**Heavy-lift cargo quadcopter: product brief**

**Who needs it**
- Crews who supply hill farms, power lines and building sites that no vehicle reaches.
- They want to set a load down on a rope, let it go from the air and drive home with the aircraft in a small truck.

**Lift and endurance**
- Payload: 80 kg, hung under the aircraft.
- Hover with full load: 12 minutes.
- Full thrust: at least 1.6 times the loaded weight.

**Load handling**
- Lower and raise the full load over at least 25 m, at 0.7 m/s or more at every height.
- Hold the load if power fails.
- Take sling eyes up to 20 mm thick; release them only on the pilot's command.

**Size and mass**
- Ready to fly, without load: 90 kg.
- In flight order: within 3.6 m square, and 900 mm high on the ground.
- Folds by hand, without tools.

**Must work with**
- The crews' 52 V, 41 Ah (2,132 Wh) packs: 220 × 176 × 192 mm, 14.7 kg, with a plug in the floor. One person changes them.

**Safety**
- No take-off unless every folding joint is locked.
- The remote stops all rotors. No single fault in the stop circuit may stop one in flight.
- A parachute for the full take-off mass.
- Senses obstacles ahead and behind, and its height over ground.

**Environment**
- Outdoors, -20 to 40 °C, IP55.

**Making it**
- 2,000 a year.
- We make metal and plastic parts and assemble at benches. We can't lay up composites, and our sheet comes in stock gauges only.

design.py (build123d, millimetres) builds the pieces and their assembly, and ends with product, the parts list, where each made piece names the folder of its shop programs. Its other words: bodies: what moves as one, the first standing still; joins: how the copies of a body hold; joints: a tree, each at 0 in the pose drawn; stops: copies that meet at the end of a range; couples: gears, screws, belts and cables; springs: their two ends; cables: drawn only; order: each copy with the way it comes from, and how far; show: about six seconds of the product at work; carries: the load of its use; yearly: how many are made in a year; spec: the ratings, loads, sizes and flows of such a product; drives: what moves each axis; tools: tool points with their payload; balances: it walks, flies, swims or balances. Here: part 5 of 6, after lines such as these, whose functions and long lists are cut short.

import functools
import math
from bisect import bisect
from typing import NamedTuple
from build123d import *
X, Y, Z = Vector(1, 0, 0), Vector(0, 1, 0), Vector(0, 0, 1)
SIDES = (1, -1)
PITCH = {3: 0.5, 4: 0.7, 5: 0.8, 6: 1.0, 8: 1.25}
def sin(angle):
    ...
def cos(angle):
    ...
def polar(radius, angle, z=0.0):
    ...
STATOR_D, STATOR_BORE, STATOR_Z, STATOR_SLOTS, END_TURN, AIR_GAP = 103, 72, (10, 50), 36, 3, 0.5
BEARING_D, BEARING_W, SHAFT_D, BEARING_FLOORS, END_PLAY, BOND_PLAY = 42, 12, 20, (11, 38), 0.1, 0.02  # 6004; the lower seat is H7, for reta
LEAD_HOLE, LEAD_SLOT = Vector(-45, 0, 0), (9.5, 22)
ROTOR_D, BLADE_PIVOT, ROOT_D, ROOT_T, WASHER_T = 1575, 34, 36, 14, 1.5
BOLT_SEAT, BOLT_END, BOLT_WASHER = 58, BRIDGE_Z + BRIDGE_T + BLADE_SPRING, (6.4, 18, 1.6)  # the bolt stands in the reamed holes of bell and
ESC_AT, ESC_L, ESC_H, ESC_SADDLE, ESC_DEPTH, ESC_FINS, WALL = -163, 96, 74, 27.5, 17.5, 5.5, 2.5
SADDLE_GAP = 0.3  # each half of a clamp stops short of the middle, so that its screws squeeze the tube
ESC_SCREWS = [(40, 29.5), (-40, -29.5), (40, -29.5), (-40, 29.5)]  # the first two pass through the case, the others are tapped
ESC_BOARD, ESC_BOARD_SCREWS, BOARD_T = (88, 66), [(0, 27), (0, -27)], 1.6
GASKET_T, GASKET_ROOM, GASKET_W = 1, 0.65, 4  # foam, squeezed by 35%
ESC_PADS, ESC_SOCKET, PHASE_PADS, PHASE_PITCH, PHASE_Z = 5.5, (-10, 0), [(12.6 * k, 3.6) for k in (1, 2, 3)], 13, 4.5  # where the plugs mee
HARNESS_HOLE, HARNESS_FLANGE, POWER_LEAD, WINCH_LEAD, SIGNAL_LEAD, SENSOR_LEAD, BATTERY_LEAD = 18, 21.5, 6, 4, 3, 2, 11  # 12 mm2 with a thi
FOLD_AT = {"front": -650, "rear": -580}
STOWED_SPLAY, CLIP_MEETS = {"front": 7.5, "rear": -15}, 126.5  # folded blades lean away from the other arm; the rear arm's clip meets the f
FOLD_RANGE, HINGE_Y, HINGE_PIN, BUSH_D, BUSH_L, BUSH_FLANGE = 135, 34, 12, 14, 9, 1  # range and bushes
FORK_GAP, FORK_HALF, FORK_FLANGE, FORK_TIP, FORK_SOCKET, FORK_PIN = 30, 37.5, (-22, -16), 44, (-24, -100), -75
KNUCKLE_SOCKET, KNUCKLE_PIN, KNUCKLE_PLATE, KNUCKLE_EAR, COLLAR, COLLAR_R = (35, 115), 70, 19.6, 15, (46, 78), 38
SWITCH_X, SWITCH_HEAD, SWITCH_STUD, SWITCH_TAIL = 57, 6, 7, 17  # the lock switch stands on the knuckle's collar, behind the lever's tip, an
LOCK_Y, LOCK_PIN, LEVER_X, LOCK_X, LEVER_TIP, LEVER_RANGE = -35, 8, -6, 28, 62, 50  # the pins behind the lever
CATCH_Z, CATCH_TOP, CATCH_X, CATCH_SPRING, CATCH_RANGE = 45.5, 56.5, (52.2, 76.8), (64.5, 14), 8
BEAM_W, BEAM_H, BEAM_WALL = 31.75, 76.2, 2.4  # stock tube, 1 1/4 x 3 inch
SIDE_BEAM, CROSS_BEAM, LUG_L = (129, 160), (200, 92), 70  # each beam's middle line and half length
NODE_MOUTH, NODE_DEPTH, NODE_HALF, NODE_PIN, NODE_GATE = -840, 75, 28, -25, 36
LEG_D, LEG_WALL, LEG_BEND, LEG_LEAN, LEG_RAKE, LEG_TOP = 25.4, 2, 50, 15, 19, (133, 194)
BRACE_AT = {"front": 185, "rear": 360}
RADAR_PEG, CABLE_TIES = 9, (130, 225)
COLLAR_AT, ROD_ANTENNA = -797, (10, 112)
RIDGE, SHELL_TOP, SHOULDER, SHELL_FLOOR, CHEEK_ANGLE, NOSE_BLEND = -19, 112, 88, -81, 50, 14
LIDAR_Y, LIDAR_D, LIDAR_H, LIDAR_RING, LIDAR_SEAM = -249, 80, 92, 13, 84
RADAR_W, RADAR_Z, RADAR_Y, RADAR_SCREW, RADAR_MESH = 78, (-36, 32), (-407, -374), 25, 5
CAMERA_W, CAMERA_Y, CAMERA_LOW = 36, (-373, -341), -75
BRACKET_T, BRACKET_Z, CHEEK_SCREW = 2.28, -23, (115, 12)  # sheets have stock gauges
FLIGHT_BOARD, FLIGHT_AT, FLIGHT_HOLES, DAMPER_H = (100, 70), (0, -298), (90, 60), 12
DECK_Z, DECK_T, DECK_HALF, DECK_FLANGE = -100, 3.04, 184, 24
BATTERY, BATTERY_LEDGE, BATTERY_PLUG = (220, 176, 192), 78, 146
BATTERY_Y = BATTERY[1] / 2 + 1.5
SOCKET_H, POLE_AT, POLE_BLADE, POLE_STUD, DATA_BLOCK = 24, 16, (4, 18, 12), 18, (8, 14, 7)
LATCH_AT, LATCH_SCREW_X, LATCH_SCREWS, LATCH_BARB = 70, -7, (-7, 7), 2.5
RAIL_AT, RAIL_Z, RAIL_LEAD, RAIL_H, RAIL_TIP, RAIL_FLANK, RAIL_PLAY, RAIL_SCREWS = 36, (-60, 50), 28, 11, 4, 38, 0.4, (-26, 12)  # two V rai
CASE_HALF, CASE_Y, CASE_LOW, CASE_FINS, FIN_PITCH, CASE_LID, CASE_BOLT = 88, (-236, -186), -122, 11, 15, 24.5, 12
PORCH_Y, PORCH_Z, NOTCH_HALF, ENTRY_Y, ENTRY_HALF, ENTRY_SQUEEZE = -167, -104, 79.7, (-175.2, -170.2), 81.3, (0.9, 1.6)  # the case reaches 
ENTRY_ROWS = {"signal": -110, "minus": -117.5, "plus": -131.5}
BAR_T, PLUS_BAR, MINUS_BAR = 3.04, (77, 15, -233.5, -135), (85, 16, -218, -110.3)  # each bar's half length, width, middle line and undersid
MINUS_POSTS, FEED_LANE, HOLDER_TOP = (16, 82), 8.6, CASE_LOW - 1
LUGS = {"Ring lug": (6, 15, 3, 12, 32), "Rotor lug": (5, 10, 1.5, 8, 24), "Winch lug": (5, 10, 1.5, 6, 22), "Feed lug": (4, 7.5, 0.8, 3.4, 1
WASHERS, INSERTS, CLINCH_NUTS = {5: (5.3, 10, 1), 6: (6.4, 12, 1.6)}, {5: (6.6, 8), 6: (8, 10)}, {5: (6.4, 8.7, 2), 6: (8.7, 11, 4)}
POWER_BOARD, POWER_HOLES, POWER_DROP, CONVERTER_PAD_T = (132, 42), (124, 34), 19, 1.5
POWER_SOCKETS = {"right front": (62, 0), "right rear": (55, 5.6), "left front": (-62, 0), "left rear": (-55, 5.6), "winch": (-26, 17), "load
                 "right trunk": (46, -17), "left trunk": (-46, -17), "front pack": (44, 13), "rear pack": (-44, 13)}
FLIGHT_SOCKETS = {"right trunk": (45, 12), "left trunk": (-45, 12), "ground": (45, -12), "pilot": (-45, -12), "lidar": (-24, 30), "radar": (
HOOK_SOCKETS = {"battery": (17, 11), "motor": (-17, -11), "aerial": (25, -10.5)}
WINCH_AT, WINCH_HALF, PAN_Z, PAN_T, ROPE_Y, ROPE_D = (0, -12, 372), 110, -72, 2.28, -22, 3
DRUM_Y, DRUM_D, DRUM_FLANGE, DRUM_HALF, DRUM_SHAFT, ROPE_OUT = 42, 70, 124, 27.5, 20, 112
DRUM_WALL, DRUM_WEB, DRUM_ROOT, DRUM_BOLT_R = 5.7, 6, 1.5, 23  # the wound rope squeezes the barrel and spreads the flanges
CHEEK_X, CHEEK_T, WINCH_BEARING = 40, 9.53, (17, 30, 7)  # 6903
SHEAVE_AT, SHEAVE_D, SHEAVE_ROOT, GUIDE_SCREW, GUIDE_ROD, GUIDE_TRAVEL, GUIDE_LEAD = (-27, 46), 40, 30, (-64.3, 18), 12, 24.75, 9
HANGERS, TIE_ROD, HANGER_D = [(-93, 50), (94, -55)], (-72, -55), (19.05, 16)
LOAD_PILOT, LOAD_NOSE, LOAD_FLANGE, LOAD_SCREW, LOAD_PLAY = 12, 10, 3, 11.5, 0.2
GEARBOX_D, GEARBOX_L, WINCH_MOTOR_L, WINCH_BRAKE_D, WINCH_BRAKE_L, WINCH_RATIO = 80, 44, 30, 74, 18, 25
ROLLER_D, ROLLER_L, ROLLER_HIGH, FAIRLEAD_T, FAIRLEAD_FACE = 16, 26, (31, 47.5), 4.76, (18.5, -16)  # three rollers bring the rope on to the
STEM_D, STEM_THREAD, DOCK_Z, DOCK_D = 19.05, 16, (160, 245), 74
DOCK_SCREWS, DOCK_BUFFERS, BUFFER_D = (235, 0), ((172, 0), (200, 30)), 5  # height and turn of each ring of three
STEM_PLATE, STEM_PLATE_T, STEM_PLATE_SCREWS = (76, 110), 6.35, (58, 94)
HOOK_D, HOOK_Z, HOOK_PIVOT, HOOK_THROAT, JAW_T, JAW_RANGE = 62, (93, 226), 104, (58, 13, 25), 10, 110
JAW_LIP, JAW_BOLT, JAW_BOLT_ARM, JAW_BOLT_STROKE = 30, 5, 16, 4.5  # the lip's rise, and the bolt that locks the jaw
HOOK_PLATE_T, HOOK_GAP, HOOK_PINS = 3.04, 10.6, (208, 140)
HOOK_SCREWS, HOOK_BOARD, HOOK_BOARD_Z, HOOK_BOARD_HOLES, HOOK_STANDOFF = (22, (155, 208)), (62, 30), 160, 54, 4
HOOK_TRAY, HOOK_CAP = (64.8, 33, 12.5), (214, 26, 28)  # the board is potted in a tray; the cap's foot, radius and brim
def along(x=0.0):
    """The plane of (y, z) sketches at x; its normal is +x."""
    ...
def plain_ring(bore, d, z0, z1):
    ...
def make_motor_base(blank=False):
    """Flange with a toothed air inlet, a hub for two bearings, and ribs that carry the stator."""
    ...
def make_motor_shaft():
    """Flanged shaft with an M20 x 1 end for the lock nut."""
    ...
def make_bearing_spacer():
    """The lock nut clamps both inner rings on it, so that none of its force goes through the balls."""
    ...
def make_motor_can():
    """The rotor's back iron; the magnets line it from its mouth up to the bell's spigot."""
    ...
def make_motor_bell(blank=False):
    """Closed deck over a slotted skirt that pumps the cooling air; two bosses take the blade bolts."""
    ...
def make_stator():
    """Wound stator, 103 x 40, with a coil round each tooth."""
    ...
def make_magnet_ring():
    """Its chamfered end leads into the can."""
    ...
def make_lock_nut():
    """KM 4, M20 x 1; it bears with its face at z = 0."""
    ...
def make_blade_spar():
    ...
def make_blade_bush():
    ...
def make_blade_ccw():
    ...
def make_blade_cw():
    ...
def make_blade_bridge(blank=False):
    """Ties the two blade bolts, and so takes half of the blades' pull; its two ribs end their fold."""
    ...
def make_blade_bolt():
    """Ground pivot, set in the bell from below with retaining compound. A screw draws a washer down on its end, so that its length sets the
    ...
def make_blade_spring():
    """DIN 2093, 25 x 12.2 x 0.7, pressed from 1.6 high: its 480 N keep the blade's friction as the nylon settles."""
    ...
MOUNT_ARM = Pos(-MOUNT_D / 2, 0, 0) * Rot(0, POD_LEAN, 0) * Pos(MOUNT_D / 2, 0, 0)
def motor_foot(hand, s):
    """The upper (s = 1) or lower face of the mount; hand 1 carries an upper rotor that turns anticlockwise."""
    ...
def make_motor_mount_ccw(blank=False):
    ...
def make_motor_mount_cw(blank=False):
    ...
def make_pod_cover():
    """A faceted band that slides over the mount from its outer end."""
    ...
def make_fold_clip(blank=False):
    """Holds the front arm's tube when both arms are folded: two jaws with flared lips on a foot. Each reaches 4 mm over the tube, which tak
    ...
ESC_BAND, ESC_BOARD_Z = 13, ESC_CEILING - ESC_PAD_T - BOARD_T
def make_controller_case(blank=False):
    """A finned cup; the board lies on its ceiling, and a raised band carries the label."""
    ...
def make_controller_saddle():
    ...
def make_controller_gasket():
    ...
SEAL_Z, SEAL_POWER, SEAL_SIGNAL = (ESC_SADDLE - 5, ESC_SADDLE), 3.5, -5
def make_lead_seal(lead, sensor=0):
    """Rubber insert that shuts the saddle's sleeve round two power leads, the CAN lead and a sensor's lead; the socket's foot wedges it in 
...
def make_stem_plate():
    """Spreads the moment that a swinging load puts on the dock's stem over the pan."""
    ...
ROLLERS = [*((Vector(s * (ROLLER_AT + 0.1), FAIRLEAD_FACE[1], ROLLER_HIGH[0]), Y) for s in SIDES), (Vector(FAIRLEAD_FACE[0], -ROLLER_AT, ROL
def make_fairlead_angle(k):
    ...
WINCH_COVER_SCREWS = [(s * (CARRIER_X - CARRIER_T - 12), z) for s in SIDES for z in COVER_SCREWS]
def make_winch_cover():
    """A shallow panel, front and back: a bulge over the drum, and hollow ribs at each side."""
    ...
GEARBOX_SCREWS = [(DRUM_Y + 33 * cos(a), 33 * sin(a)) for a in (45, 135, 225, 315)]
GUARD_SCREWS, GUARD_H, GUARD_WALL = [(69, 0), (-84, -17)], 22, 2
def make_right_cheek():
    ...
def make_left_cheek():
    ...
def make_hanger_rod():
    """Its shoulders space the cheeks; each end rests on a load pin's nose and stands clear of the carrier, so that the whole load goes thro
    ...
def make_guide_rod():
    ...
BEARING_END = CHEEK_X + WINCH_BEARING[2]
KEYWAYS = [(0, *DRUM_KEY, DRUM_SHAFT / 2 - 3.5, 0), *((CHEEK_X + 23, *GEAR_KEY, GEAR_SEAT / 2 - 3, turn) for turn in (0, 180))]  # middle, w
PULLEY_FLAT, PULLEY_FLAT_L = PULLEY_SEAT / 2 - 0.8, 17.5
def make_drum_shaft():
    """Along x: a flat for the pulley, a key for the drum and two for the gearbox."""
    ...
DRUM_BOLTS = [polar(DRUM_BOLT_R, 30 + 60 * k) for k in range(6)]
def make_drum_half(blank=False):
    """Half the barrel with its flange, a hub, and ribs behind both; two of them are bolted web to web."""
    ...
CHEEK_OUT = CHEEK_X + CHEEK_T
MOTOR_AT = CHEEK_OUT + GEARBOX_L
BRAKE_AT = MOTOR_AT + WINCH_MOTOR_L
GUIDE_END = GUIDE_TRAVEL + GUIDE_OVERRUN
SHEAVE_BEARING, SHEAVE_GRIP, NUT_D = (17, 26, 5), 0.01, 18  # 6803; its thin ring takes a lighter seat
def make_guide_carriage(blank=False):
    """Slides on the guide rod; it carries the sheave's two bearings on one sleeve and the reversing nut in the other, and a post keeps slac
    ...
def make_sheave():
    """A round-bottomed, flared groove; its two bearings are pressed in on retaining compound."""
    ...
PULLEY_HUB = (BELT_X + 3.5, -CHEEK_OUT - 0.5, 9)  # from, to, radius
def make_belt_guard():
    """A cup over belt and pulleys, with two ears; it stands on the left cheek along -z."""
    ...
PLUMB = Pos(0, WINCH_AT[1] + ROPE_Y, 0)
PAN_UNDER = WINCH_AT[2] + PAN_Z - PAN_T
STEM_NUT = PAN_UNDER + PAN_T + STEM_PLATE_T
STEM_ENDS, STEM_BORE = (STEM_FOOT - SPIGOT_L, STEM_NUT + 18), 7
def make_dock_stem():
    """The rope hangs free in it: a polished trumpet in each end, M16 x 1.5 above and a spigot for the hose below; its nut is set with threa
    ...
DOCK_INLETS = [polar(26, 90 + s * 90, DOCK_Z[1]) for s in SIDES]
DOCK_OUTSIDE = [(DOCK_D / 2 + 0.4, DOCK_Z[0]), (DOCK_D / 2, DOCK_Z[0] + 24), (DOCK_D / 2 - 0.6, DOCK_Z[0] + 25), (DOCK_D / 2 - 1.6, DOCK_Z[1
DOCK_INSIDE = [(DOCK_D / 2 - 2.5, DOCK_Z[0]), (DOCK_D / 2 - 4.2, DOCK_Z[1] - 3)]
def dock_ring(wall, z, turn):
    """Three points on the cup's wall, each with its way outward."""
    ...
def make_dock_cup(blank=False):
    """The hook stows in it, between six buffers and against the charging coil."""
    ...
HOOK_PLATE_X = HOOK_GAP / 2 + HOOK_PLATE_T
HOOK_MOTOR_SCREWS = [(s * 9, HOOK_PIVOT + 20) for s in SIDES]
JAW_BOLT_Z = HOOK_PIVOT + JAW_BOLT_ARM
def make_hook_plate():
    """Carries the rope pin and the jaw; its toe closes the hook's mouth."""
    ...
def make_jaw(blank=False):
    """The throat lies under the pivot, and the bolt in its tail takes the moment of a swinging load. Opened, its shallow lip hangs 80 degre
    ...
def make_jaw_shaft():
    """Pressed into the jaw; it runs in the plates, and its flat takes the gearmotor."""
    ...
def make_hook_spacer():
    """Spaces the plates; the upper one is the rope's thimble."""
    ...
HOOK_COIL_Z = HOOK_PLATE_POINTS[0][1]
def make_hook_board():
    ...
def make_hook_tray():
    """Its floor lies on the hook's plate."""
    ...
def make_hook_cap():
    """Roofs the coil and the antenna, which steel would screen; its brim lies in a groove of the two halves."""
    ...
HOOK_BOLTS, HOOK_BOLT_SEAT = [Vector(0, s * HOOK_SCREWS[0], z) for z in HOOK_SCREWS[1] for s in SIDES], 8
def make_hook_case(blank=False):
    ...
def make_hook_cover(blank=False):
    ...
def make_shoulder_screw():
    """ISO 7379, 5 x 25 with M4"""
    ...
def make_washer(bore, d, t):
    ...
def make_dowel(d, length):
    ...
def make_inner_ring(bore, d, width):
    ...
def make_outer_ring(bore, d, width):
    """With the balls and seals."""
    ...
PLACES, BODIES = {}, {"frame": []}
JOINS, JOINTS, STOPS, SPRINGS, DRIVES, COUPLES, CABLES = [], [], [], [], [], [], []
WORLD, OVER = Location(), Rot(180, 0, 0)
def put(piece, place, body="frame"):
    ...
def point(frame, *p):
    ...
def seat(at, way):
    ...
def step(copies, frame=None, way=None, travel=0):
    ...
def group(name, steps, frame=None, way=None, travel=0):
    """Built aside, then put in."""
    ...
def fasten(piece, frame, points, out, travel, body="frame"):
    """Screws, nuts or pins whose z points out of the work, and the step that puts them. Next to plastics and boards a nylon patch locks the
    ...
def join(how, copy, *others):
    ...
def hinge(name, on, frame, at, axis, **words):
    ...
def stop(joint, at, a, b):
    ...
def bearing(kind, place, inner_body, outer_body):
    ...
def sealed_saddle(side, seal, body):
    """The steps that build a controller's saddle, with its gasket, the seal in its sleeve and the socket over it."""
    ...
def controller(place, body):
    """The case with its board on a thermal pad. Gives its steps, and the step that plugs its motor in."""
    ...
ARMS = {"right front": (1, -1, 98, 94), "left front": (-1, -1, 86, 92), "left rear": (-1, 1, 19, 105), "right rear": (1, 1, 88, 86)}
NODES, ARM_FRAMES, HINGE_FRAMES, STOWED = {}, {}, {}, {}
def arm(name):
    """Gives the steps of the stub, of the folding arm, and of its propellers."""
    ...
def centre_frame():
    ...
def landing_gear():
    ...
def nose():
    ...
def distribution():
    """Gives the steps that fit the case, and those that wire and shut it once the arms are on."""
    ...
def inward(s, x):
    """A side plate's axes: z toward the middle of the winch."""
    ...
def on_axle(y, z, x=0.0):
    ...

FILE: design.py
def winch():
    """The drum between its cheeks, with gearbox, motor and rope guide: built on the bench."""
    axle, drive, screw_at = WINCH * Pos(0, DRUM_Y, 0), on_axle(DRUM_Y, 0), WINCH * Pos(0, *GUIDE_SCREW)
    right, left = (put(f"{side} cheek", inward(s, CHEEK_OUT)) for s, side in zip(SIDES, ("Right", "Left")))
    bearings = [bearing("Drum bearing", on_axle(DRUM_Y, 0, x), "drum", "frame") for x in (CHEEK_X, -BEARING_END)]
    bushes = [put("Guide bush", WINCH * seat((s * CHEEK_X, *GUIDE_SCREW), X * -s)) for s in SIDES]
    hangers, rods = [put("Hanger rod", on_axle(*p)) for p in HANGERS], [put("Guide rod", on_axle(*p)) for p in (SHEAVE_AT, TIE_ROD)]
    shaft = put("Drum shaft", axle, "drum")
    keys = [put(f"Key {width}x{length}", axle * Rot(turn, 0, 0) * Pos(x, 0, floor), "drum") for x, width, length, floor, turn in KEYWAYS]
    turned_halves = [axle * Plane((0, 0, 0), x_dir=Z, z_dir=X * s).location for s in SIDES]
    halves, rope = [put("Drum half", frame, "drum") for frame in turned_halves], put("Rope", drive, "drum")
    spacers = [put("Drum spacer", axle * seat((s * (CHEEK_X - 2), 0, 0), X * s), "drum") for s in SIDES]
    carriage, nut, sheave = put("Guide carriage", on_axle(*SHEAVE_AT), "rope guide"), put("Reversing nut", on_axle(*GUIDE_SCREW), "rope guide"), put("Sheave", on_axle(*SHEAVE_AT), "sheave")
    sheave_bearings, slider = [bearing("Sheave bearing", on_axle(*SHEAVE_AT, x), "rope guide", "sheave") for x in (0, -SHEAVE_BEARING[2])], put("Carriage bush", on_axle(*SHEAVE_AT), "rope guide")
    screw, retainer = put("Reversing screw", screw_at, "guide screw"), put("Sheave ring", on_axle(*SHEAVE_AT, -SHEAVE_BEARING[2]), "rope guide")
    housing, output, sun = put("Gearbox housing", drive), put("Gearbox output", drive, "drum"), put("Gearbox input", drive, "winch rotor")
    stator, rotor = put("Winch motor stator", drive), put("Winch motor rotor", drive, "winch rotor")
    small, large, belt = put("Drum pulley", axle, "drum"), put("Guide pulley", screw_at, "guide screw"), put("Guide belt", WINCH)
    for cheek, rings, bush in zip((right, left), bearings, bushes):
        join("press", cheek, rings[1], bush, *hangers), join("press", shaft, rings[0])
    for inner, outer in sheave_bearings:
        join("press", carriage, inner), join("press", sheave, outer)
    nut_pin = put("Pin 4x6", on_axle(*GUIDE_SCREW) * seat(Y * -6.7, -Y), "rope guide")
    join("press", carriage, nut, nut_pin, slider, retainer), join("linked", rope, halves[0]), join("press", shaft, *keys)
    join("press", sun, rotor)  # the gearbox's input hub is a clamp on the motor's shaft
    hinge("drum", "frame", axle, (0, 0, 0), X)
    hinge("winch rotor", "frame", axle, (0, 0, 0), X)
    hinge("guide screw", "frame", screw_at, (0, 0, 0), X)
    JOINTS.append({"name": "rope guide", "type": "slide", "on": "frame", "moves": "rope guide", "at": point(WINCH, 0, *SHEAVE_AT), "axis": [1, 0, 0], "range": [-GUIDE_END, GUIDE_END]})
    hinge("sheave", "rope guide", WINCH, (0, *SHEAVE_AT), X)
    stop("rope guide", GUIDE_END, carriage, right), stop("rope guide", -GUIDE_END, carriage, left)
    DRIVES.append({"joint": "drum", "by": [stator, rotor], "rated": 58, "peak": 100, "speed": 220 * 6, "brake": True})  # 80 kg on the outer layer take 47 N m, with the rope's friction
    COUPLES.extend([{"follows": "winch rotor", "drive": "drum", "ratio": WINCH_RATIO, "between": [sun, output], "unit": True},
                    {"follows": "guide screw", "drive": "drum", "between": [large, small], "belt": belt},
                    {"follows": "rope guide", "drive": "guide screw", "ratio": GUIDE_LEAD / 360, "between": [nut, screw], "unit": True},  # one stroke; the crossed groove turns the nut back at each end
                    {"follows": "hook", "drive": "drum", "ratio": round(math.radians(ROPE_OUT / 2 - ROPE_D / 2), 3), "drum": rope}])
    drum = [step(shaft), step(keys[0], WINCH, Z, 15), step(halves[0], WINCH, X, 80), step(halves[1], WINCH, -X, 80),
            fasten("Cap screw M5x20", turned_halves[0], [p + Z * DRUM_WEB for p in DRUM_BOLTS], Z, 55, "drum"), fasten("Washer M5", turned_halves[0], [p - Z * DRUM_WEB for p in DRUM_BOLTS], -Z, 40, "drum"),
            fasten("Lock nut M5", turned_halves[0], [p - Z * (DRUM_WEB + WASHERS[5][2]) for p in DRUM_BOLTS], -Z, 40, "drum"),
            {"put": [rope], "in_place": "wound"}, step(spacers[0], WINCH, X, 40), step(spacers[1], WINCH, -X, 40)]
    guide = [step(carriage), step(slider, WINCH, X, 30), *group("sheave", [step(sheave), *(step(rings, WINCH, -X, 15) for rings in sheave_bearings)], WINCH, -X, 25), step(retainer, WINCH, -X, 15), step([nut, screw], WINCH, -X, 70), step(nut_pin, WINCH, -Z, 12), step(rods[0], WINCH, X, 65)]
    set_screw = ((PULLEY_HUB[0] + PULLEY_HUB[1]) / 2, 0, PULLEY_FLAT + 5)
    return [step(left), step(bearings[1], WINCH, X, 15), step(bushes[1], WINCH, X, 15), step(hangers, WINCH, X, 115), *group("drum", drum, WINCH, X, 40), *group("rope guide", guide, WINCH, X, 40), step(rods[1], WINCH, X, 20),
            *group("right cheek", [step(right), step(bearings[0], WINCH, -X, 15), step(bushes[0], WINCH, -X, 15)], WINCH, X, 115),
            *(fasten("Cap screw M6x20, thread lock", WINCH, [(s * CHEEK_OUT, *p) for p in (SHEAVE_AT, TIE_ROD)], X * s, 30) for s in SIDES), step(keys[1], WINCH, Z, 15), step(keys[2], WINCH, -Z, 15),
            step([housing, output, sun], WINCH, X, 35), fasten("Cap screw M5x45, thread lock", WINCH, [(MOTOR_AT - 8, *p) for p in GEARBOX_SCREWS], X, 55),
            step([stator, rotor], WINCH, X, 20), fasten("Cap screw M5x40, thread lock", drive, [polar(33, 90 * k, BRAKE_AT) for k in range(4)], Z, 50),
            step([small, large], WINCH, -X, 25), fasten("Set screw M4x5, thread lock", axle, [set_screw], Z, 12, "drum"), fasten("Set screw M4x5, thread lock", screw_at, [set_screw], Z, 12, "guide screw"), {"put": [belt], "in_place": "wound"},
            step(put("Belt guard", on_axle(0, 0, -CHEEK_OUT)), WINCH, -X, 25), fasten("Button screw M4x10, nylon patch", WINCH, [(-CHEEK_OUT - WALL, *p) for p in GUARD_SCREWS], -X, 30)]


def fairlead():
    """The bracket and the post with their rollers, on the stem's plate."""
    base, steps = PLUMB * Pos(0, 0, STEM_NUT), []
    for piece, numbers in (("Fairlead bracket", (1, 2)), ("Fairlead post", (3,))):
        aside = [step(put(piece, base))]
        for k in numbers:
            p, way = ROLLERS[k - 1]
            hinge(f"roller {k}", "frame", base, p, way)
            aside += [step([put("Roller stud", base * seat(p, way)), put("Fairlead roller", base * seat(p, way), f"roller {k}")], base, way, 15), fasten("Lock nut M6", base, [p - way * FAIRLEAD_T], -way, 12)]
        steps += group(piece.lower(), aside, base, Z, 30)
    return [*steps, fasten("Button screw M5x10, nylon patch", base, [(x, y, FAIRLEAD_T) for x, y in FAIRLEAD_SCREWS], Z, 15)]


def carrier():
    outer, under = CARRIER_X + CARRIER_T, DECK_Z - DECK_T
    plugs = [put("Battery socket", AIR * Rot(0, 0, turn) * Pos(0, BATTERY_PLUG, DECK_Z)) for turn in (0, 180)]
    deck = [step(put("Deck", AIR * Pos(0, 0, under))), step(plugs, AIR, Z, 30), fasten("Cap screw M5x12, thread lock", AIR, PLUG_SCREWS, -Z, 25)]
    driver, plug_in = controller(WINCH_DRIVER * Pos(0, 0, ESC_SADDLE), "frame")
    left = [step(put("Left carrier", inward(-1, outer))), *sealed_saddle(WINCH_DRIVER, "Winch lead seal", "frame"), *group("winch controller", driver, WINCH, X, 30),
            fasten("Button screw M4x40, thread lock", WINCH_DRIVER, [(x, y, SADDLE_GAP - CARRIER_T) for x, y in ESC_SCREWS[2:]], -Z, 50)]
    steps = [step(put("Right carrier", inward(1, outer)), AIR, -Z, 80), *group("left carrier", left, AIR, -Z, 80), *(fasten("Cap screw M6x20, thread lock", AIR, [(s * outer, y, 0) for y in SIDE_SCREWS], X * s, 25) for s in SIDES),
             *group("deck", deck, AIR, Y, 30)]
    for s in SIDES:
        steps += [fasten("Cap screw M5x12, thread lock", AIR, [(s * outer, y, DECK_SCREW_Z) for y in DECK_SCREWS], X * s, 20), fasten("Lock nut M5", AIR, [(s * (CARRIER_X - DECK_T), y, DECK_SCREW_Z) for y in DECK_SCREWS], X * -s, 15)]
    steps += group("winch", winch(), WINCH, -Z, 145)
    for s in SIDES:
        steps += [step([put("Load pin", on_axle(*p, s * outer) * (WORLD if s > 0 else OVER)) for p in HANGERS], WINCH, X * s, 25),
                  fasten("Tapping screw 4.2x9.5", WINCH, [(s * (outer + LOAD_FLANGE), y, z + k * LOAD_SCREW) for y, z in HANGERS for k in SIDES], X * s, 15)]
    steps.append(plug_in)
    stem, cutter, cup, coil = put("Dock stem", PLUMB), put("Rope cutter", PLUMB * Pos(0, 0, STEM_NUT + 8)), put("Dock cup", PLUMB), put("Dock coil", PLUMB)
    floor, grommets = put("Pan", WINCH * Pos(0, 0, PAN_Z - PAN_T)), [put("Pan grommet", WINCH * Pos(u, v, PAN_Z)) for u, v in DOCK_LEADS]
    buffers = {put("Dock buffer", PLUMB * seat(p, out)): out for row in DOCK_BUFFERS for p, out in dock_ring(DOCK_INSIDE, *row)}
    join("press", cup, *buffers), join("glue", hose := put("Dock hose", PLUMB), stem, cup), join("press", floor, *grommets)
    pan = [step(floor), step(grommets, WINCH, Z, 10), step(put("Stem plate", PLUMB * Pos(0, 0, PAN_UNDER + PAN_T)), PLUMB, Z, 25),
           fasten("Button screw M5x8, thread lock", PLUMB, [(x, y, PAN_UNDER) for x, y in corner_holes(STEM_PLATE_SCREWS)], -Z, 15),
           step(stem, PLUMB, -Z, 25), fasten("Thin nut M16", PLUMB, [Z * STEM_NUT], Z, 25), step(cutter, PLUMB, Z, 15), *fairlead(),
           step(hose, PLUMB, -Z, 20), step(cup, PLUMB, -Z, 20), step(coil, PLUMB, -Z, 90),
           *(fasten("Tapping screw 2.9x13", PLUMB, [p + out * 0.04], out, 15) for p, out in dock_ring(DOCK_OUTSIDE, *DOCK_SCREWS)), *(step(buffer, PLUMB, -out, 6) for buffer, out in buffers.items())]
    steps += [*group("pan", pan, WINCH, -Z, 70), *(fasten("Tapping screw 4.2x9.5", WINCH, [(s * outer, y, PAN_SCREW_Z) for y in PAN_SCREWS], X * s, 15) for s in SIDES)]
    for s in SIDES:
        face = WINCH * Plane((0, s * WINCH_HALF, 0), x_dir=X * -s, z_dir=Y * s).location
        steps += [step(put("Winch cover", face), face, Z, 15), fasten("Tapping screw 4.2x9.5", face, [(u, v, WALL) for u, v in WINCH_COVER_SCREWS], Z, 15)]
    return steps


def hook():
    plates = [put("Hook plate", PLUMB * along(x).location, "hook") for x in (HOOK_GAP / 2, -HOOK_PLATE_X)]
    pins = [put(f"Pin 8x{length}", PLUMB * seat((-length / 2, 0, z), X), "hook") for length, z in zip((28, 16), HOOK_PINS)]
    spacers = [put("Hook spacer", PLUMB * seat((0, 0, z), X), "hook") for z in HOOK_PINS]
    pivot = PLUMB * Pos(0, 0, HOOK_PIVOT)
    jaw, shaft, output, gearmotor = put("Jaw", PLUMB * along().location, "jaw"), put("Jaw shaft", pivot, "jaw"), put("Jaw gearmotor output", pivot, "jaw"), put("Jaw gearmotor", PLUMB, "hook")
    battery, posts = put("Hook battery", PLUMB, "hook"), [Vector(-HOOK_PLATE_X, 0, HOOK_BOARD_Z + s * HOOK_BOARD_HOLES / 2) for s in SIDES]
    board = PLUMB * Plane((-HOOK_PLATE_X - HOOK_STANDOFF, 0, HOOK_BOARD_Z), x_dir=Z, z_dir=-X).location
    halves = [PLUMB * Rot(0, 0, turn) for turn in (0, 180)]
    tray, potting = (put(piece, board * Pos(0, 0, -HOOK_STANDOFF), "hook") for piece in ("Hook tray", "Hook potting"))
    join("glue", tray, potting)
    for pin in pins:
        join("press", pin, *plates)
    join("press", jaw, shaft), join("glue", battery, plates[0]), join("glue", coil := put("Hook coil", PLUMB, "hook"), *plates)
    JOINTS.append({"name": "hook", "type": "cord", "on": "frame", "moves": "hook", "at": point(PLUMB, 0, 0, STEM_ENDS[0]), "axis": [0, 0, -1], "range": [0, 30000]})
    solenoid, bolt = put("Bolt solenoid", PLUMB, "hook"), put("Jaw bolt", PLUMB, "jaw bolt")
    JOINTS.append({"name": "jaw bolt", "type": "slide", "on": "hook", "moves": "jaw bolt", "at": point(PLUMB, 0, 0, JAW_BOLT_Z), "axis": [-1, 0, 0], "range": [0, JAW_BOLT_STROKE]})
    stop("jaw bolt", 0, bolt, solenoid), stop("jaw bolt", JAW_BOLT_STROKE, bolt, solenoid)
    hinge("jaw", "hook", pivot, (0, 0, 0), X, range=[0, JAW_RANGE], after={"jaw bolt": JAW_BOLT_STROKE})
    DRIVES.append({"joint": "jaw bolt", "by": [solenoid, bolt], "rated": 1.5, "peak": 4, "speed": 100})
    DRIVES.append({"joint": "jaw", "by": [gearmotor, output], "rated": 0.6, "peak": 1.5, "speed": 60})
    steps = [step(plates[1]), step(pins, PLUMB, X, 30), step(spacers, PLUMB, X, 30), *group("jaw", [step(jaw), step(shaft, PLUMB, X, 30)], PLUMB, X, 20), step(plates[0], PLUMB, X, 25),
             step([gearmotor, output], PLUMB, X, 20), fasten("Button screw M3x6, nylon patch", PLUMB, [(HOOK_PLATE_X + 3, y, z) for y, z in HOOK_MOTOR_SCREWS], X, 20, "hook"), step(battery, PLUMB, X, 20), step(coil, PLUMB, Z, 10),
             step([solenoid, bolt], PLUMB, -X, 20), fasten("Button screw M3x6, nylon patch", PLUMB, [(-HOOK_PLATE_X - 3, y, z) for y, z in HOOK_MOTOR_SCREWS], -X, 25, "hook"),
             step(tray, PLUMB, -X, 15), step(put("Hook board", board, "hook"), PLUMB, -X, 15), fasten("Button screw M3x8, nylon patch", PLUMB, [p - X * (HOOK_STANDOFF + BOARD_T) for p in posts], -X, 15, "hook"),
             {"put": [potting], "in_place": "poured"}, step(put("Hook cap", PLUMB, "hook"), PLUMB, Z, 15), *(step(put(piece, half, "hook"), half, X, 30) for piece, half in zip(("Hook case", "Hook cover"), halves)),
             fasten("Cap screw M4x16, thread lock", PLUMB, [p + X * HOOK_BOLT_SEAT for p in HOOK_BOLTS], X, 35, "hook")]
    return [{"group": "hook", "steps": steps}, {"put": ["@hook"], "path": [[0, 0, -30], [0, 0, -75]]}]


def batteries():
    steps, packs = [], [put("Battery", AIR * Rot(0, 0, turn) * Pos(0, BATTERY_Y, DECK_Z)) for turn in (0, 180)]
    for sx in SIDES:
        for sy, pack in zip(SIDES, packs):
            frame = AIR * Pos(sx * SIDE_BEAM[0], sy * LATCH_AT, BEAM_H / 2) * Rot(0, 0, 180 * (sx < 0))
            join("snap", pack, latch := put("Battery latch", frame))
            rail = AIR * Plane((sx * (SIDE_BEAM[0] - BEAM_W / 2), sy * RAIL_AT, 0), x_dir=Z, z_dir=X * -sx).location
            steps += [step(put("Battery rail", rail), rail, Z, 15), fasten("Tapping screw 4.2x9.5", rail, [(x, 0, WALL) for x in RAIL_SCREWS], Z, 25)]
            steps += [step(latch, AIR, Z, 15), fasten("Tapping screw 4.2x9.5", frame, [h.at - Z * 0.03 for h in LATCH_HOLES], Z, 15)]
    return steps, [step(packs, AIR, Z, 210)]


def lay_out():
    order = centre_frame()
    arms = [arm(name) for name in ARMS]
    (inside, shells), (latches, packs), (case, wiring), gear = nose(), batteries(), distribution(), landing_gear()
    order += [s for stub, _, _ in arms for s in stub] + carrier() + inside + case + latches + shells + hook()
    return order + [s for _, outer, _ in arms for s in outer] + wiring + gear + [s for _, _, propellers in arms for s in propellers] + packs


RED, BLACK, PALE = "red rubber", "black rubber", "#c8c8c8 rubber"


def run(frame, *points, body="frame"):
    return [(body, Vector(point(frame, *p))) for p in points]


def headings(way):
    """At each point a cable heads as the arc through its two neighbours does."""
    points = [p for _, p in way]
    legs = [b - a for a, b in zip(points, points[1:])]
    inner = [(a / a.length ** 2 + b / b.length ** 2).normalized() for a, b in zip(legs, legs[1:])]
    return [legs[0].normalized(), *inner, legs[-1].normalized()]


def cable(d, way, finish=BLACK):
    CABLES.append({"d": d, "finish": finish, "through": [[body, [round(v, 2) for v in p], [round(v, 3) for v in w]] for (body, p), w in zip(way, headings(way))]})


def beside(way, left, up):
    """One wire of a bundle; left and up are as at the bundle's far end."""
    out, top = [], Z
    for (body, p), w in reversed(list(zip(way, headings(way)))):
        top = (top - w * top.dot(w)).normalized()
        out.append((body, p + top.cross(w) * left + top * up))
    return out[::-1]


def power_lead(key, lug, pole):
    """From a lug's barrel out through the case's seal."""
    (x, row, _), (*_, barrel, reach) = ENTRIES[key], LUGS[lug]
    mouth = lug_place(x, lug, pole) + Vector(0, reach, pole * barrel / 2)
    return run(AIR, mouth - Y, mouth + Y, (x, ENTRY_Y[0] - 1, ENTRY_ROWS[row]), (x, PORCH_Y + 1, ENTRY_ROWS[row]))


def power_socket(name, shift=(0, 0)):
    """From a socket of the power board, down into the case."""
    x, y = Vector(POWER_SOCKETS[name]) + Vector(shift), CASE_TOP - POWER_DROP - BOARD_T
    return run(AIR, *((x.X, CASE_MID + x.Y, y - drop) for drop in (5, 11)))


def flight_socket(name):
    (x, y), z = FLIGHT_SOCKETS[name], BRACKET_Z + FLIGHT_RISE + BOARD_T
    return run(AIR, *((FLIGHT_AT[0] + x, FLIGHT_AT[1] + y, z + rise) for rise in (10, 5)))


UNDER_DECK = DECK_Z - DECK_T - 8
BOARD_FACE, SOCKET_FOOT = ESC_SADDLE + ESC_BOARD_Z, ESC_SADDLE - GASKET_ROOM


def to_notch(socket, key, shift=(0, 0)):
    """From a socket of the power board out through the case's seal."""
    u, x, z = POWER_SOCKETS[socket][0] + shift[0], ENTRIES[key][0], ENTRY_ROWS["signal"]
    return power_socket(socket, shift) + run(AIR, ((2 * u + x) / 3, CASE_MID + 9, -84), ((u + 9 * x) / 10, CASE_Y[1] - 12, z + 10), (x, CASE_Y[1] - 2, z + 0.6), (x, ENTRY_Y[0] - 3, z), (x, PORCH_Y + 1, z))


def through_seal(side, x, y, body="frame"):
    """Up the saddle's sleeve, into the supply socket."""
    return run(side, (x, y, SEAL_Z[0] - 1), (x, y, SOCKET_FOOT), body=body)


def phase_lead(side, body, k, way):
    """One phase from the board's pad to the socket, and on from the plug along its way."""
    x, y, z = ESC_L / 2, k * PHASE_PITCH, ESC_SADDLE + PHASE_Z
    u, v = PHASE_PADS[(1, 2, 0)[k + 1]]
    cable(POWER_LEAD, run(side, (u - 3, -v, BOARD_FACE - 3), (x - 4, y - (k == 0) * v, z + 1 + 2 * (k == 0)), body=body), PALE)
    cable(POWER_LEAD, run(side, (x + 28, y, ESC_SADDLE + 10), (x + 30, y, ESC_SADDLE + 10), body=body) + way, PALE)


SLACK_R, SLACK_PITCH = 11.5, 76
PHASE_NECK = {-1: [(-71, 39, 32), (-61, 39, 72)], 0: [(-70, 39, 16), (-61, 37, 62)], 1: [(-68, 41, -2), (-60, 39, 48)]}  # round the arm's socket: x, radius, angle

def wire_arm(name):
    sx, sy, *_ = ARMS[name]
    frame, fold, body, hinge_at = ARM_FRAMES[name], HINGE_FRAMES[name], f"{name} fold", FOLD_AT["front" if sy < 0 else "rear"]
    air, pod, low = lambda *points: run(AIR, *((sx * x, y, z) for x, y, z in points)), frame * MOUNT_ARM.inverse(), -10.6
    if sy < 0:
        trunk = air((80, -147, -124), (104, -144, -124), (128, -149, -113), (136, -146, -90), (131, -132, -70), (129, -124, -53), (129, -126, -38), (129, -135, -24.5), (129, -154, -19.5), (130, -178, -18), (133, -195, -14))
    else:
        trunk = air((58, -145, UNDER_DECK - 7), (84, -135, UNDER_DECK - 1), (118, -114, UNDER_DECK), (DUCT[0], -86, UNDER_DECK + 0.5), (DUCT[0], -54, -99), (DUCT[0], -10, -82), (DUCT[0], 70, -78), (127, 104, -70), (129, 121, -52), (129, 126, -38),
                    (129, 135, -24.5), (129, 154, -19.5), (130, 178, -18), (133, 195, -14))
    # the harness is tied fast in the stub and has a braided sleeve from there to its coil; sleeve and tie are not drawn
    trunk += run(frame, (NODE_MOUTH - NODE_DEPTH + 2, 0, -9), (NODE_MOUTH + NODE_PIN, 0, low), (hinge_at + FORK_PIN - 30, 0, low), (hinge_at + FORK_PIN, 0, low), (hinge_at - 16, -sx * sy * 6, -4))
    start, end = hinge_at + KNUCKLE_PIN, ESC_AT - 50
    count = 6 * round((end - start) / SLACK_PITCH)  # a coil with over 100 mm of slack, of which the fold draws out 70
    coil = [(start + (end - start) * k / count, sx * sy * SLACK_R * sin(60 * k), -SLACK_R * cos(60 * k)) for k in range(count)]
    trunk += run(frame, (hinge_at + 30, -sx * sy * 7, -4), *coil, (end + 4, 0, -6), (ESC_AT - 22, 0, 0), body=body)
    for s in SIDES:
        side = frame * Pos(ESC_AT, 0, 0) * Rot(-90 * s, 0, 0)
        for pole, finish in zip(SIDES, (RED, BLACK)):
            tail = run(side, (-6, -pole * 3.1, 7), body=body) + through_seal(side, 0, -pole * SEAL_POWER, body)
            cable(POWER_LEAD, power_lead(("arm", sx, sy, pole, s), "Rotor lug", pole) + beside(trunk, s * 3.1, s * pole * 3.1)[1:] + tail, finish)
        cable(SIGNAL_LEAD, to_notch(name, ("arm CAN", sx, sy, s), (0, 2 * s)) + beside(trunk, s * 6, 0)[1:] + run(side, (-8, 0, 10.5), body=body) + through_seal(side, SEAL_SIGNAL, 0, body))
        for k in (-1, 0, 1):
            spread, hole = s * 6.2 * k, LEAD_HOLE.X
            neck = [(x, s * r * cos(a), s * r * sin(a)) for x, r, a in PHASE_NECK[k]]
            phase_lead(side, body, k, run(pod, *neck, (hole - 5, spread, s * 43), body=body) + run(pod * motor_foot(sx * sy, s), (hole, s * spread, 1.5), (hole + 1, s * spread, STATOR_Z[0] - END_TURN), body=body))
    hand, side = sx * sy, frame * Pos(ESC_AT, 0, 0) * Rot(-90, 0, 0)
    start = run(fold, *(LOCK_SWITCH + Y * (SWITCH_TAIL + out) for out in (0, 1)), body=body) + run(frame, (hinge_at + SWITCH_X + 8, hand * 13, -2), body=body)
    cable(SENSOR_LEAD, start + beside(trunk, 0, -6)[-count - 1:] + run(side, (-3, 0, 2), (4, 0, 10), body=body) + through_seal(side, -SEAL_SIGNAL, 0, body))
    if sy < 0:
        cable(2, run(frame, (COLLAR_AT - 6, 0, 6 - ANTENNA_SEAT), (COLLAR_AT - 16, -sx * 2, 6 - ANTENNA_SEAT), (NODE_MOUTH + 8, -sx * 30, -15), (NODE_MOUTH - 14, -sx * 33, -9), (NODE_MOUTH - 60, -sx * 32, -5)) + air((100, -240, -3), (RADIO_SIZE[0] / 2, RADIO_AT.Y, 0)))


def wire_nose():
    top, radio_top = BRACKET_Z + BRACKET_T, RADIO_AT.Z + RADIO_SIZE[2]
    for s, side, outlet in zip(SIDES, ("right", "left"), CASE_OUTLETS):
        way = [(s * x, y, z) for x, y, z in ((52, outlet.Y - 1, -81), (66, outlet.Y, -80), (72, outlet.Y, -64), (72, outlet.Y, CASE_TOP - 4), (73, outlet.Y - 4, -29.5), (76, -244, -29), (77, -260, -35), (78, -274, -26), (73, -279, 8), (58, -283, 24))]
        cable(TRUNK_LEAD, power_socket(f"{side} trunk") + run(AIR, *way) + flight_socket(f"{side} trunk"))
    cable(4, run(AIR, (0, -300, SHELL_FLOOR), (0, -300, SHELL_FLOOR + 10), (24, -296, -52), (62, -284, -40), (73, -281, -21), (72, -293, 12), (58, -305, 25)) + flight_socket("ground"))
    cable(4, run(AIR, (0, CAMERA_Y[1], -45), (-3, CAMERA_Y[1] + 10, -45), (-32, -300, -44), (-62, -284, -39), (-73, -281, -21), (-72, -293, 12), (-58, -305, 25)) + flight_socket("pilot"))
    cable(5, run(AIR, (0, LIDAR_Y, SHELL_TOP + LIDAR_RING), (0, LIDAR_Y, SHELL_TOP - 10), (-12, -262, 66), (-23, -268, 32)) + flight_socket("lidar"))
    cable(4, run(AIR, (0, RADAR_Y[1], top + BRACKET_T + 20), (0, RADAR_Y[1] + 10, top + BRACKET_T + 20), (0, -351, 16), (0, -338, 23)) + flight_socket("radar"))
    cable(SIGNAL_LEAD, run(AIR, (0, RADIO_AT.Y, radio_top), (0, RADIO_AT.Y, radio_top + 4), (0, RADIO_AT.Y - 12.5, radio_top + 16.5), (0, RADIO_AT.Y - 25, radio_top + 4)) + flight_socket("radio"))
    front = RADIO_AT.Y - RADIO_SIZE[1] / 2  # video and point cloud go by Ethernet to the radio module's computer
    cable(4, run(AIR, (8, LIDAR_Y, SHELL_TOP + LIDAR_RING), (7, LIDAR_Y, SHELL_TOP - 10), (22, RADIO_AT.Y, 55), (28, RADIO_AT.Y, radio_top)))
    cable(4, run(AIR, (-10, CAMERA_Y[1], -52), (-13, CAMERA_Y[1] + 10, -52), (-38, -296, -50), (-62, -276, -39), (-70, -269, -21), (-64, -270, 8), (-46, -272, 19), (-36, front, 18)))
    cable(4, run(AIR, (4, -295, SHELL_FLOOR), (4, -295, SHELL_FLOOR + 10), (28, -288, -56), (58, -274, -44), (65, -269, -21), (62, -268, 8), (46, -272, 19), (36, front, 18)))
    for s, p in zip(SIDES, ANTENNAS):
        cable(SIGNAL_LEAD, run(AIR, p - Z * 10, p - Z * 18, (s * 104, p.Y - 2, 52), (s * 70, RADIO_AT.Y, 18), (s * RADIO_SIZE[0] / 2, RADIO_AT.Y, 12)))


def wire_supply():
    """Each pack has two heavy leads, and a data lead with its auxiliary supply; each converter returns to the minus bar by a lead of its own."""
    pole_end, data = DECK_Z - POLE_STUD, DECK_Z - 5
    for pole, finish in zip(SIDES, (RED, BLACK)):
        end = (POLE_AT, -BATTERY_PLUG, pole_end - 5) if pole > 0 else (-POLE_AT - 6, -BATTERY_PLUG - 2, pole_end + 2)
        cable(BATTERY_LEAD, power_lead(("front pack", pole), "Ring lug", pole) + run(AIR, end), finish)
        clear = [(23, -148, -129), (42, -130, -122), (59, -104, -113)] if pole > 0 else [(33, -148, -117), (47, -126, -114), (60, -102, UNDER_DECK)]
        way = clear + [(x, y, UNDER_DECK) for x, y in ((66, -60), (68, 50), (63, 92), (40, 125), (21, BATTERY_PLUG - 5))]
        cable(BATTERY_LEAD, power_lead(("rear pack", pole), "Ring lug", pole) + run(AIR, *((-pole * x, y, z) for x, y, z in way)), finish)
    cable(TRUNK_LEAD, to_notch("front pack", "front pack") + run(AIR, (4, -154, data - 4), (0, -BATTERY_PLUG, data - 1)))
    cable(TRUNK_LEAD, to_notch("rear pack", "rear pack") + run(AIR, *((x, y, data - 3) for x, y in ((-5, -146), (-14, -126), (-60, -112), (-76, -84), (-77, 60), (-66, 108), (-18, 122), (-3, 136))), (0, BATTERY_PLUG, data - 1)))
    for s, pack in zip(SIDES, ("front pack", "rear pack")):
        *_, barrel, reach = LUGS["Feed lug"]
        mouth, x = Vector(s * FEED_LANE, MINUS_BAR[2] + reach, MINUS_BAR[3] + BAR_T + barrel / 2), POWER_SOCKETS[pack][0]
        cable(2.4, run(AIR, mouth - Y, mouth + Y, mouth + Vector(s * 3, 8, 8), (0.7 * x, mouth.Y + 8, -82)) + power_socket(pack, (-s * 3, 0))[::-1])


def wire_winch():
    drum_top, sheave_r, drive = ROPE_OUT / 2 + ROPE_D / 2, SHEAVE_ROOT / 2 + ROPE_D / 2 + 0.1, on_axle(DRUM_Y, 0)
    cable(ROPE_D, run(WINCH, (0, DRUM_Y + 3, drum_top)) + run(WINCH, *((0, SHEAVE_AT[0] + sheave_r * cos(a), SHEAVE_AT[1] + sheave_r * sin(a)) for a in (88, 125, 160, 198)), body="rope guide")
          + run(PLUMB, (0, -2.4, STEM_NUT + ROLLER_HIGH[1] + 9), (0, 0, STEM_NUT + ROLLER_HIGH[1] - 2), (0, 0, STEM_ENDS[1]), (0, 0, STEM_ENDS[0])) + run(PLUMB, (0, 0, HOOK_PINS[0] + 7.5), body="hook"), "grey rope")
    for pole, finish in zip(SIDES, (RED, BLACK)):
        cable(WINCH_LEAD, power_lead(("winch", pole), "Winch lug", pole) + run(AIR, (-5, -152, -131 - 6 * pole), (-30, -141, -135 - 2.1 * pole), (-66, -135, -130 - 2.1 * pole))
              + run(WINCH, (-92, -114, 57 + 2.1 * pole), (-110, -105, 50 + 2.1 * pole), (-120, -102, 30 + 2.1 * pole))
              + run(WINCH_DRIVER, (-66, 8 - pole * 2.1, 14), (-46, -pole * 2.1, 9), (-16, -pole * 2.1, 7), (-3.5, -pole * 3, 12)) + through_seal(WINCH_DRIVER, 0, -pole * SEAL_POWER), finish)
    cable(SIGNAL_LEAD, to_notch("winch", "winch CAN") + run(AIR, (-54, -154, UNDER_DECK - 2), (-76, -140, UNDER_DECK - 9)) + run(WINCH, (-100, -114, 57), (-115, -105.5, 52), (-121, -104.5, 38), (-124, -98, 20))
          + run(WINCH_DRIVER, (-66, 14, 10), (-46, 6, 10), (-19, 4, 9), (-7.5, 0.5, 13)) + through_seal(WINCH_DRIVER, SEAL_SIGNAL, 0))
    for k in (-1, 0, 1):
        phase_lead(WINCH_DRIVER, "frame", k, run(WINCH, (-101, 86 - 3 * k, 2 + 13 * k), (-82, 100 - 4 * k, 27 + 7 * k), (-50, 99 - 4.5 * k, 38 + 4.5 * k), (50, 99 - 4.5 * k, 38 + 4.5 * k), (88, 95 - 4.5 * k, 39 + 4.5 * k),
                                                 (MOTOR_AT + 15, DRUM_Y + 46 * cos(42 + 8 * k), 46 * sin(42 + 8 * k))))
    cable(SIGNAL_LEAD, run(drive, *(polar(WINCH_BRAKE_D / 2 + out, 45, BRAKE_AT + 9) for out in (0, 8))) + run(WINCH, (120, 92, 46), (90, 102, 48), (50, 104, 47), (-50, 104, 47), (-100, 102, 38), (-128, 84, 10))
          + run(WINCH_DRIVER, (66, 0, 10), (46, 0, 9), (19, 0, 9), (7.5, 0, 13)) + through_seal(WINCH_DRIVER, -SEAL_SIGNAL, 0))
    cable(SIGNAL_LEAD, to_notch("winch", "brake", (6, 0)) + run(AIR, (53, -153, UNDER_DECK), (72, -132, UNDER_DECK), (84, -100, UNDER_DECK)) + run(WINCH, (104, -30, 56), (122, -10, 48))
          + run(drive, *(polar(WINCH_BRAKE_D / 2 + out, 135, BRAKE_AT + 9) for out in (9, 0))))
    for s in SIDES:
        head = s * (CARRIER_X + CARRIER_T + 7)
        (front, high), (rear, low) = HANGERS

        def riser(x):
            return run(AIR, (s * (x - 30), -144, UNDER_DECK - 10)) + run(WINCH, (s * (x - 2), -116, 57), (s * x, -106, 46), (s * x, -105, 32), (s * x, -104, -40), (s * x, -101, -54), (s * x, -88, -63))
        cable(SENSOR_LEAD, to_notch("loads", ("front pin", s), (s * 2, 0)) + run(AIR, (s * 52, -152, UNDER_DECK - 3)) + run(WINCH, (s * 90, -130, 56), (s * 140, -120, 58), (head, front - 18, high + 4), (head, front - 7, high)))
        cable(SENSOR_LEAD, to_notch("loads", ("rear pin", s), (s * 5, 0)) + riser(92) + run(WINCH, (s * 94, -66, -64), (s * 108, 20, -63), (s * 126, 60, -46), (s * 140, 70, -31.5), (s * 150, 70, -31), (head, 76, -44), (head, rear - 7, low)))
        hole, inlet = DOCK_LEADS[s > 0], DOCK_INLETS[s < 0]
        cable(SENSOR_LEAD, to_notch("winch", ("dock", s), (s - 6, 0)) + run(AIR, (s * 26, -157, UNDER_DECK - 1)) + riser(80) + run(WINCH, (hole[0] + s * 3, hole[1] - 22, -61), (hole[0], hole[1] - 3, -67), (hole[0], hole[1], PAN_Z - 8))
              + run(PLUMB, (s * 55, 0, DOCK_Z[1] + 26), (s * 30, 0, DOCK_Z[1] + 11), (s * abs(inlet.X), 0, DOCK_Z[1]), (s * abs(inlet.X), 0, DOCK_Z[1] - 3)))
        if s > 0:
            cable(SIGNAL_LEAD, to_notch("winch", "cutter", (-3, 0)) + run(AIR, (20, -158, UNDER_DECK - 1)) + riser(70)[:-1] + run(WINCH, (68, -86, -61), (64, -58, -54), (52, -30, -42), (36, -14, -44), (22, -9, -49), (11, -13, -50)))


def wire_rear():
    brace = leg_point(0, 1, BRACE_AT["rear"])
    tied = [tie_frame(at).from_local_coords((LEG_D / 2 + SIGNAL_LEAD / 2, 0, 0)) for at in CABLE_TIES]
    cable(SIGNAL_LEAD, to_notch("rear", "radars") + run(AIR, (66, -140, UNDER_DECK + 5), (82, -100, UNDER_DECK + 5), (92, 100, UNDER_DECK + 3), (112, 196, UNDER_DECK - 8), tied[0] + Vector(-7, -7, 18), tied[0], tied[0] + (tied[1] - tied[0]) / 5, tied[1] - (tied[1] - tied[0]) / 5, tied[1], tied[1] + Vector(4, 7, -20),
                                                                  brace + Vector(176, -28, 62), brace + Vector(140, -6, 20), brace + Vector(90, 0, 18), brace + Vector(56, 0, 30)))
    cable(SIGNAL_LEAD, run(AIR * Pos(brace), (-56, 0, 30), (-64, -4, 27), (-70, -17, 0), (-67, -8, -19), (-60, -4, -22)))
    cable(SIGNAL_LEAD, to_notch("rear", "parachute", (-5, 0)) + run(AIR, (-66, -140, UNDER_DECK + 5), (-82, -100, UNDER_DECK + 5), (-82, 150, UNDER_DECK + 3), (-68, 205, UNDER_DECK + 3), (-54, 244, CHUTE_Z[0] - 16), (-52, 250, CHUTE_Z[0])))
    for p in ANCHORS:  # the bridle's legs lie along the frame in ties that break away
        s, eye = math.copysign(1, p.X), p + Vector(0, -math.copysign(ANCHOR_EYE[0], p.Y), ANCHOR_EYE[1])
        way = [(147, -135, 42), (147, -70, 41), (147, 70, 41), (142, 150, 43), (134, 200, 47)] if p.Y < 0 else [(143, 172, 46), (136, 200, 52)]
        cable(5, run(AIR, eye, eye - X * s * 6, *((s * x, y, z) for x, y, z in way), (s * 124, 245, way[-1][2]), (s * CHUTE_HALF, 280, way[-1][2])), "grey rope")


def wire_hook():
    top = -HOOK_PLATE_X - HOOK_TRAY[2]
    (up, side), (down, other) = HOOK_SOCKETS["battery"], HOOK_SOCKETS["motor"]
    up, down = HOOK_BOARD_Z + up, HOOK_BOARD_Z + down
    cable(2, run(PLUMB, (14, 10, HOOK_COIL_Z), (14, 10, HOOK_PINS[0] - 9), body="hook"))
    cable(2, run(PLUMB, (14, 13, up), (12, 19, up), (0, 23, up), (-13, 21.5, up), (top - 0.8, 16, up), (top - 1.5, side, up), body="hook"))
    cable(2, run(PLUMB, (HOOK_PLATE_X + 7.5, -5, down - 5), (13, -16, down - 5), (0, -23, down - 5), (-13, -21.5, down - 3), (top - 0.8, -16, down), (top - 1.5, other, down), body="hook"))
    cable(2, run(PLUMB, (-HOOK_PLATE_X - 14, -4, JAW_BOLT_Z + 3.8), (-HOOK_PLATE_X - 14, -8, JAW_BOLT_Z + 12), (top - 1.5, other + 1, down - 4), body="hook"))
    x, y, whip = -HOOK_PLATE_X - HOOK_STANDOFF - 2.7, HOOK_SOCKETS["aerial"][1], HOOK_CAP[1] - WALL - 1.3  # a coaxial lead, whose last 82 mm are the antenna, round the inside of the cap
    cable(1.1, run(PLUMB, (x, y, HOOK_BOARD_Z + HOOK_TRAY[0] / 2), (x, y, HOOK_CAP[0] - 4), (x - 0.7, y - 2, HOOK_CAP[0] + 1.5), polar(whip, 232, HOOK_COIL_Z - 0.5), *(polar(whip, a, HOOK_COIL_Z + 1) for a in range(255, 450, 24)), body="hook"))


def wire_up():
    for name in ARMS:
        wire_arm(name)
    wire_supply(), wire_nose(), wire_winch(), wire_rear(), wire_hook()


def delivery():
    rotors = [joint for joint in STOWED if joint.endswith("rotor")]
    flight = [(2, {"drum": 240}, 1.2), (2.25, {"jaw bolt": JAW_BOLT_STROKE}, 0.15), (3.25, {"jaw": JAW_RANGE}, 0.6), (4.25, {"jaw": 0}, 0.6), (4.5, {"jaw bolt": 0}, 0.15), (7, {"drum": 0}, 1.5)]
    packing = [({joint: angle for joint, angle in STOWED.items() if joint not in rotors}, 0.6), ({f"{name} catch": CATCH_RANGE for name in ARMS}, 0.2), ({f"{name} lever": LEVER_RANGE for name in ARMS}, 0.4),
               *(({f"{side} {end} fold": angle for side in ("right", "left")}, 0.9) for end, angle in (("front", FOLD_RANGE), ("rear", CLIP_MEETS)))]
    return [*({"move": {joint: STOWED[joint] + 360 * turns for joint in rotors} | move, "seconds": seconds, "steady": True} for turns, move, seconds in flight),
            *({"move": move, "seconds": seconds} for move, seconds in packing)]


def copies(piece, shape):
    return [place * shape for place in PLACES[piece]]


def tapped_holes(points, way, d, depth):
    return [{"male": False, "d": d, "pitch": PITCH[d], "from": list(Vector(p)), "to": list(Vector(p) + way * depth)} for p in points]


def male_thread(d, pitch, start, end):
    return {"male": True, "d": d, "pitch": pitch, "from": [0, 0, start], "to": [0, 0, end]}


ORDER = lay_out()
wire_up()

if __name__ == "__main__":
    assembly = Compound(children=[
        *copies("Frame node", make_frame_node()),  # Frame node
        *copies("Side beam", make_side_beam()),  # Side beam
        *copies("Cross beam", make_cross_beam()),  # Cross beam
        *copies("Hinge fork", make_hinge_fork()),  # Hinge fork
        *copies("Hinge knuckle", make_hinge_knuckle()),  # Hinge knuckle
        *copies("Mouth liner", make_mouth_liner()),  # Mouth liner
        *copies("Lock lever", make_lock_lever()),  # Lock lever
        *copies("Lever pin", make_lever_pin()),  # Lever pin
        *copies("Safety catch", make_safety_catch()),  # Safety catch
        *copies("Catch spring", make_catch_spring()),  # Catch spring
        *copies("Antenna collar", make_antenna_collar()),  # Antenna collar
        *copies("Motor mount ccw", make_motor_mount_ccw()),  # Motor mount ccw
        *copies("Motor mount cw", make_motor_mount_cw()),  # Motor mount cw
        *copies("Pod cover", make_pod_cover()),  # Pod cover
        *copies("Fold clip", make_fold_clip()),  # Fold clip
        *copies("Controller case", make_controller_case()),  # Controller case
        *copies("Controller saddle", make_controller_saddle()),  # Controller saddle
        *copies("Controller gasket", make_controller_gasket()),  # Controller gasket
        *copies("Controller board", make_controller_board()),  # Controller board
        *copies("Motor base", make_motor_base()),  # Motor base
        *copies("Motor shaft", make_motor_shaft()),  # Motor shaft
        *copies("Bearing spacer", make_bearing_spacer()),  # Bearing spacer
        *copies("Motor can", make_motor_can()),  # Motor can
        *copies("Motor bell", make_motor_bell()),  # Motor bell
        *copies("Blade ccw", make_blade_ccw()),  # Blade ccw
        *copies("Blade cw", make_blade_cw()),  # Blade cw
        *copies("Blade spar", make_blade_spar()),  # Blade spar
        *copies("Blade bridge", make_blade_bridge()),  # Blade bridge
        *copies("Blade bolt", make_blade_bolt()),  # Blade bolt
        *copies("Right landing loop", make_right_loop()),  # Right landing loop
        *copies("Left landing loop", make_left_loop()),  # Left landing loop
        *copies("Leg socket", make_leg_socket()),  # Leg socket
        *copies("Leg plate", make_leg_plate()),  # Leg plate
        *copies("Front brace", make_front_brace()),  # Front brace
        *copies("Rear brace", make_rear_brace()),  # Rear brace
        *copies("Tee front", make_tee_front()),  # Tee front
        *copies("Tee back", make_tee_back()),  # Tee back
        *copies("Radar saddle", make_radar_saddle()),  # Radar saddle
        *copies("Nose bracket", make_nose_bracket()),  # Nose bracket
        *copies("Flight board", make_flight_board()),  # Flight board
        *copies("Tuning plate", make_tuning_plate()),  # Tuning plate
        *copies("Upper shell", make_upper_shell()),  # Upper shell
        *copies("Lower shell", make_lower_shell()),  # Lower shell
        *copies("Lidar ring", make_lidar_ring()),  # Lidar ring
        *copies("Distribution case", make_distribution_case()),  # Distribution case
        *copies("Distribution lid", make_distribution_lid()),  # Distribution lid
        *copies("Lid gasket", make_lid_gasket()),  # Lid gasket
        *copies("Entry seal top", make_entry_seal(0)),  # Entry seal top
        *copies("Entry seal upper", make_entry_seal(1)),  # Entry seal upper
        *copies("Entry seal lower", make_entry_seal(2)),  # Entry seal lower
        *copies("Entry seal bottom", make_entry_seal(3)),  # Entry seal bottom
        *copies("Bus bar", make_bus_bar()),  # Bus bar
        *copies("Fuse holder", make_fuse_holder()),  # Fuse holder
        *copies("Return bar", make_return_bar()),  # Return bar
        *copies("Power board", make_power_board()),  # Power board
        *copies("Deck", make_deck()),  # Deck

        *copies("Battery latch", make_battery_latch()),  # Battery latch
        *copies("Battery rail", make_battery_rail()),  # Battery rail
        *copies("Right carrier", make_right_carrier()),  # Right carrier
        *copies("Left carrier", make_left_carrier()),  # Left carrier
        *copies("Pan", make_pan()),  # Pan
        *copies("Winch cover", make_winch_cover()),  # Winch cover
        *copies("Right cheek", make_right_cheek()),  # Right cheek
        *copies("Left cheek", make_left_cheek()),  # Left cheek
        *copies("Hanger rod", make_hanger_rod()),  # Hanger rod
        *copies("Guide rod", make_guide_rod()),  # Guide rod
        *copies("Drum shaft", make_drum_shaft()),  # Drum shaft
        *copies("Drum half", make_drum_half()),  # Drum half
        *copies("Guide carriage", make_guide_carriage()),  # Guide carriage
        *copies("Sheave", make_sheave()),  # Sheave
        *copies("Belt guard", make_belt_guard()),  # Belt guard
        *copies("Stem plate", make_stem_plate()),  # Stem plate
        *copies("Fairlead bracket", make_fairlead_angle(0)),  # Fairlead bracket
        *copies("Fairlead post", make_fairlead_angle(1)),  # Fairlead post
        *copies("Dock stem", make_dock_stem()),  # Dock stem
        *copies("Dock cup", make_dock_cup()),  # Dock cup
        *copies("Hook plate", make_hook_plate()),  # Hook plate
        *copies("Jaw", make_jaw()),  # Jaw
        *copies("Jaw shaft", make_jaw_shaft()),  # Jaw shaft
        *copies("Hook spacer", make_hook_spacer()),  # Hook spacer
        *copies("Hook case", make_hook_case()),  # Hook case
        *copies("Hook cover", make_hook_cover()),  # Hook cover
        *copies("Hook cap", make_hook_cap()),  # Hook cap
        *copies("Hook tray", make_hook_tray()),  # Hook tray
        *copies("Hook board", make_hook_board()),  # Hook board
        *copies("Front stub tube", make_stub_tube("front")),  # Front stub tube
        *copies("Rear stub tube", make_stub_tube("rear")),  # Rear stub tube
        *copies("Front arm tube", make_arm_tube("front")),  # Front arm tube
        *copies("Rear arm tube", make_arm_tube("rear")),  # Rear arm tube
        *copies("Hinge bush", make_hinge_bush()),  # Hinge bush
        *copies("Hinge pin", make_hinge_pin()),  # Hinge pin
        *copies("Lock pin", make_dowel(LOCK_PIN, 55)),  # Lock pin
        *copies("Lever magnet", make_magnet()),  # Lever magnet
        *copies("Catch pivot", make_shoulder_screw()),  # Catch pivot
        *copies("Lock switch", make_lock_switch()),  # Lock switch
        *copies("Rod antenna", make_rod_antenna()),  # Rod antenna
        *copies("Stator", make_stator()),  # Stator
        *copies("Magnet ring", make_magnet_ring()),  # Magnet ring
        *copies("Motor bearing inner ring", make_inner_ring(SHAFT_D, BEARING_D, BEARING_W)),  # Motor bearing inner ring
        *copies("Motor bearing outer ring", make_outer_ring(SHAFT_D, BEARING_D, BEARING_W)),  # Motor bearing outer ring
        *copies("Lock nut", make_lock_nut()),  # Lock nut
        *copies("Blade spring", make_blade_spring()),  # Blade spring
        *copies("Blade washer", plain_ring(12.2, 24, 0, WASHER_T)),  # Blade washer
        *copies("Blade bush", make_blade_bush()),  # Blade bush
        *copies("Blade cap washer", make_washer(*BOLT_WASHER)),  # Blade cap washer
        *copies("Thermal pad", make_thermal_pad()),  # Thermal pad
        *copies("Phase plug", make_phase_plug()),  # Phase plug
        *copies("Phase socket", make_phase_socket()),  # Phase socket
        *copies("Supply plug", make_supply_plug()),  # Supply plug
        *copies("Supply socket", make_supply_socket()),  # Supply socket
        *copies("Arm lead seal", make_lead_seal(POWER_LEAD)),  # Arm lead seal
        *copies("Switch lead seal", make_lead_seal(POWER_LEAD, SENSOR_LEAD)),  # Switch lead seal
        *copies("Winch lead seal", make_lead_seal(WINCH_LEAD, SIGNAL_LEAD)),  # Winch lead seal
        *copies("Rear radar", make_rear_radar()),  # Rear radar
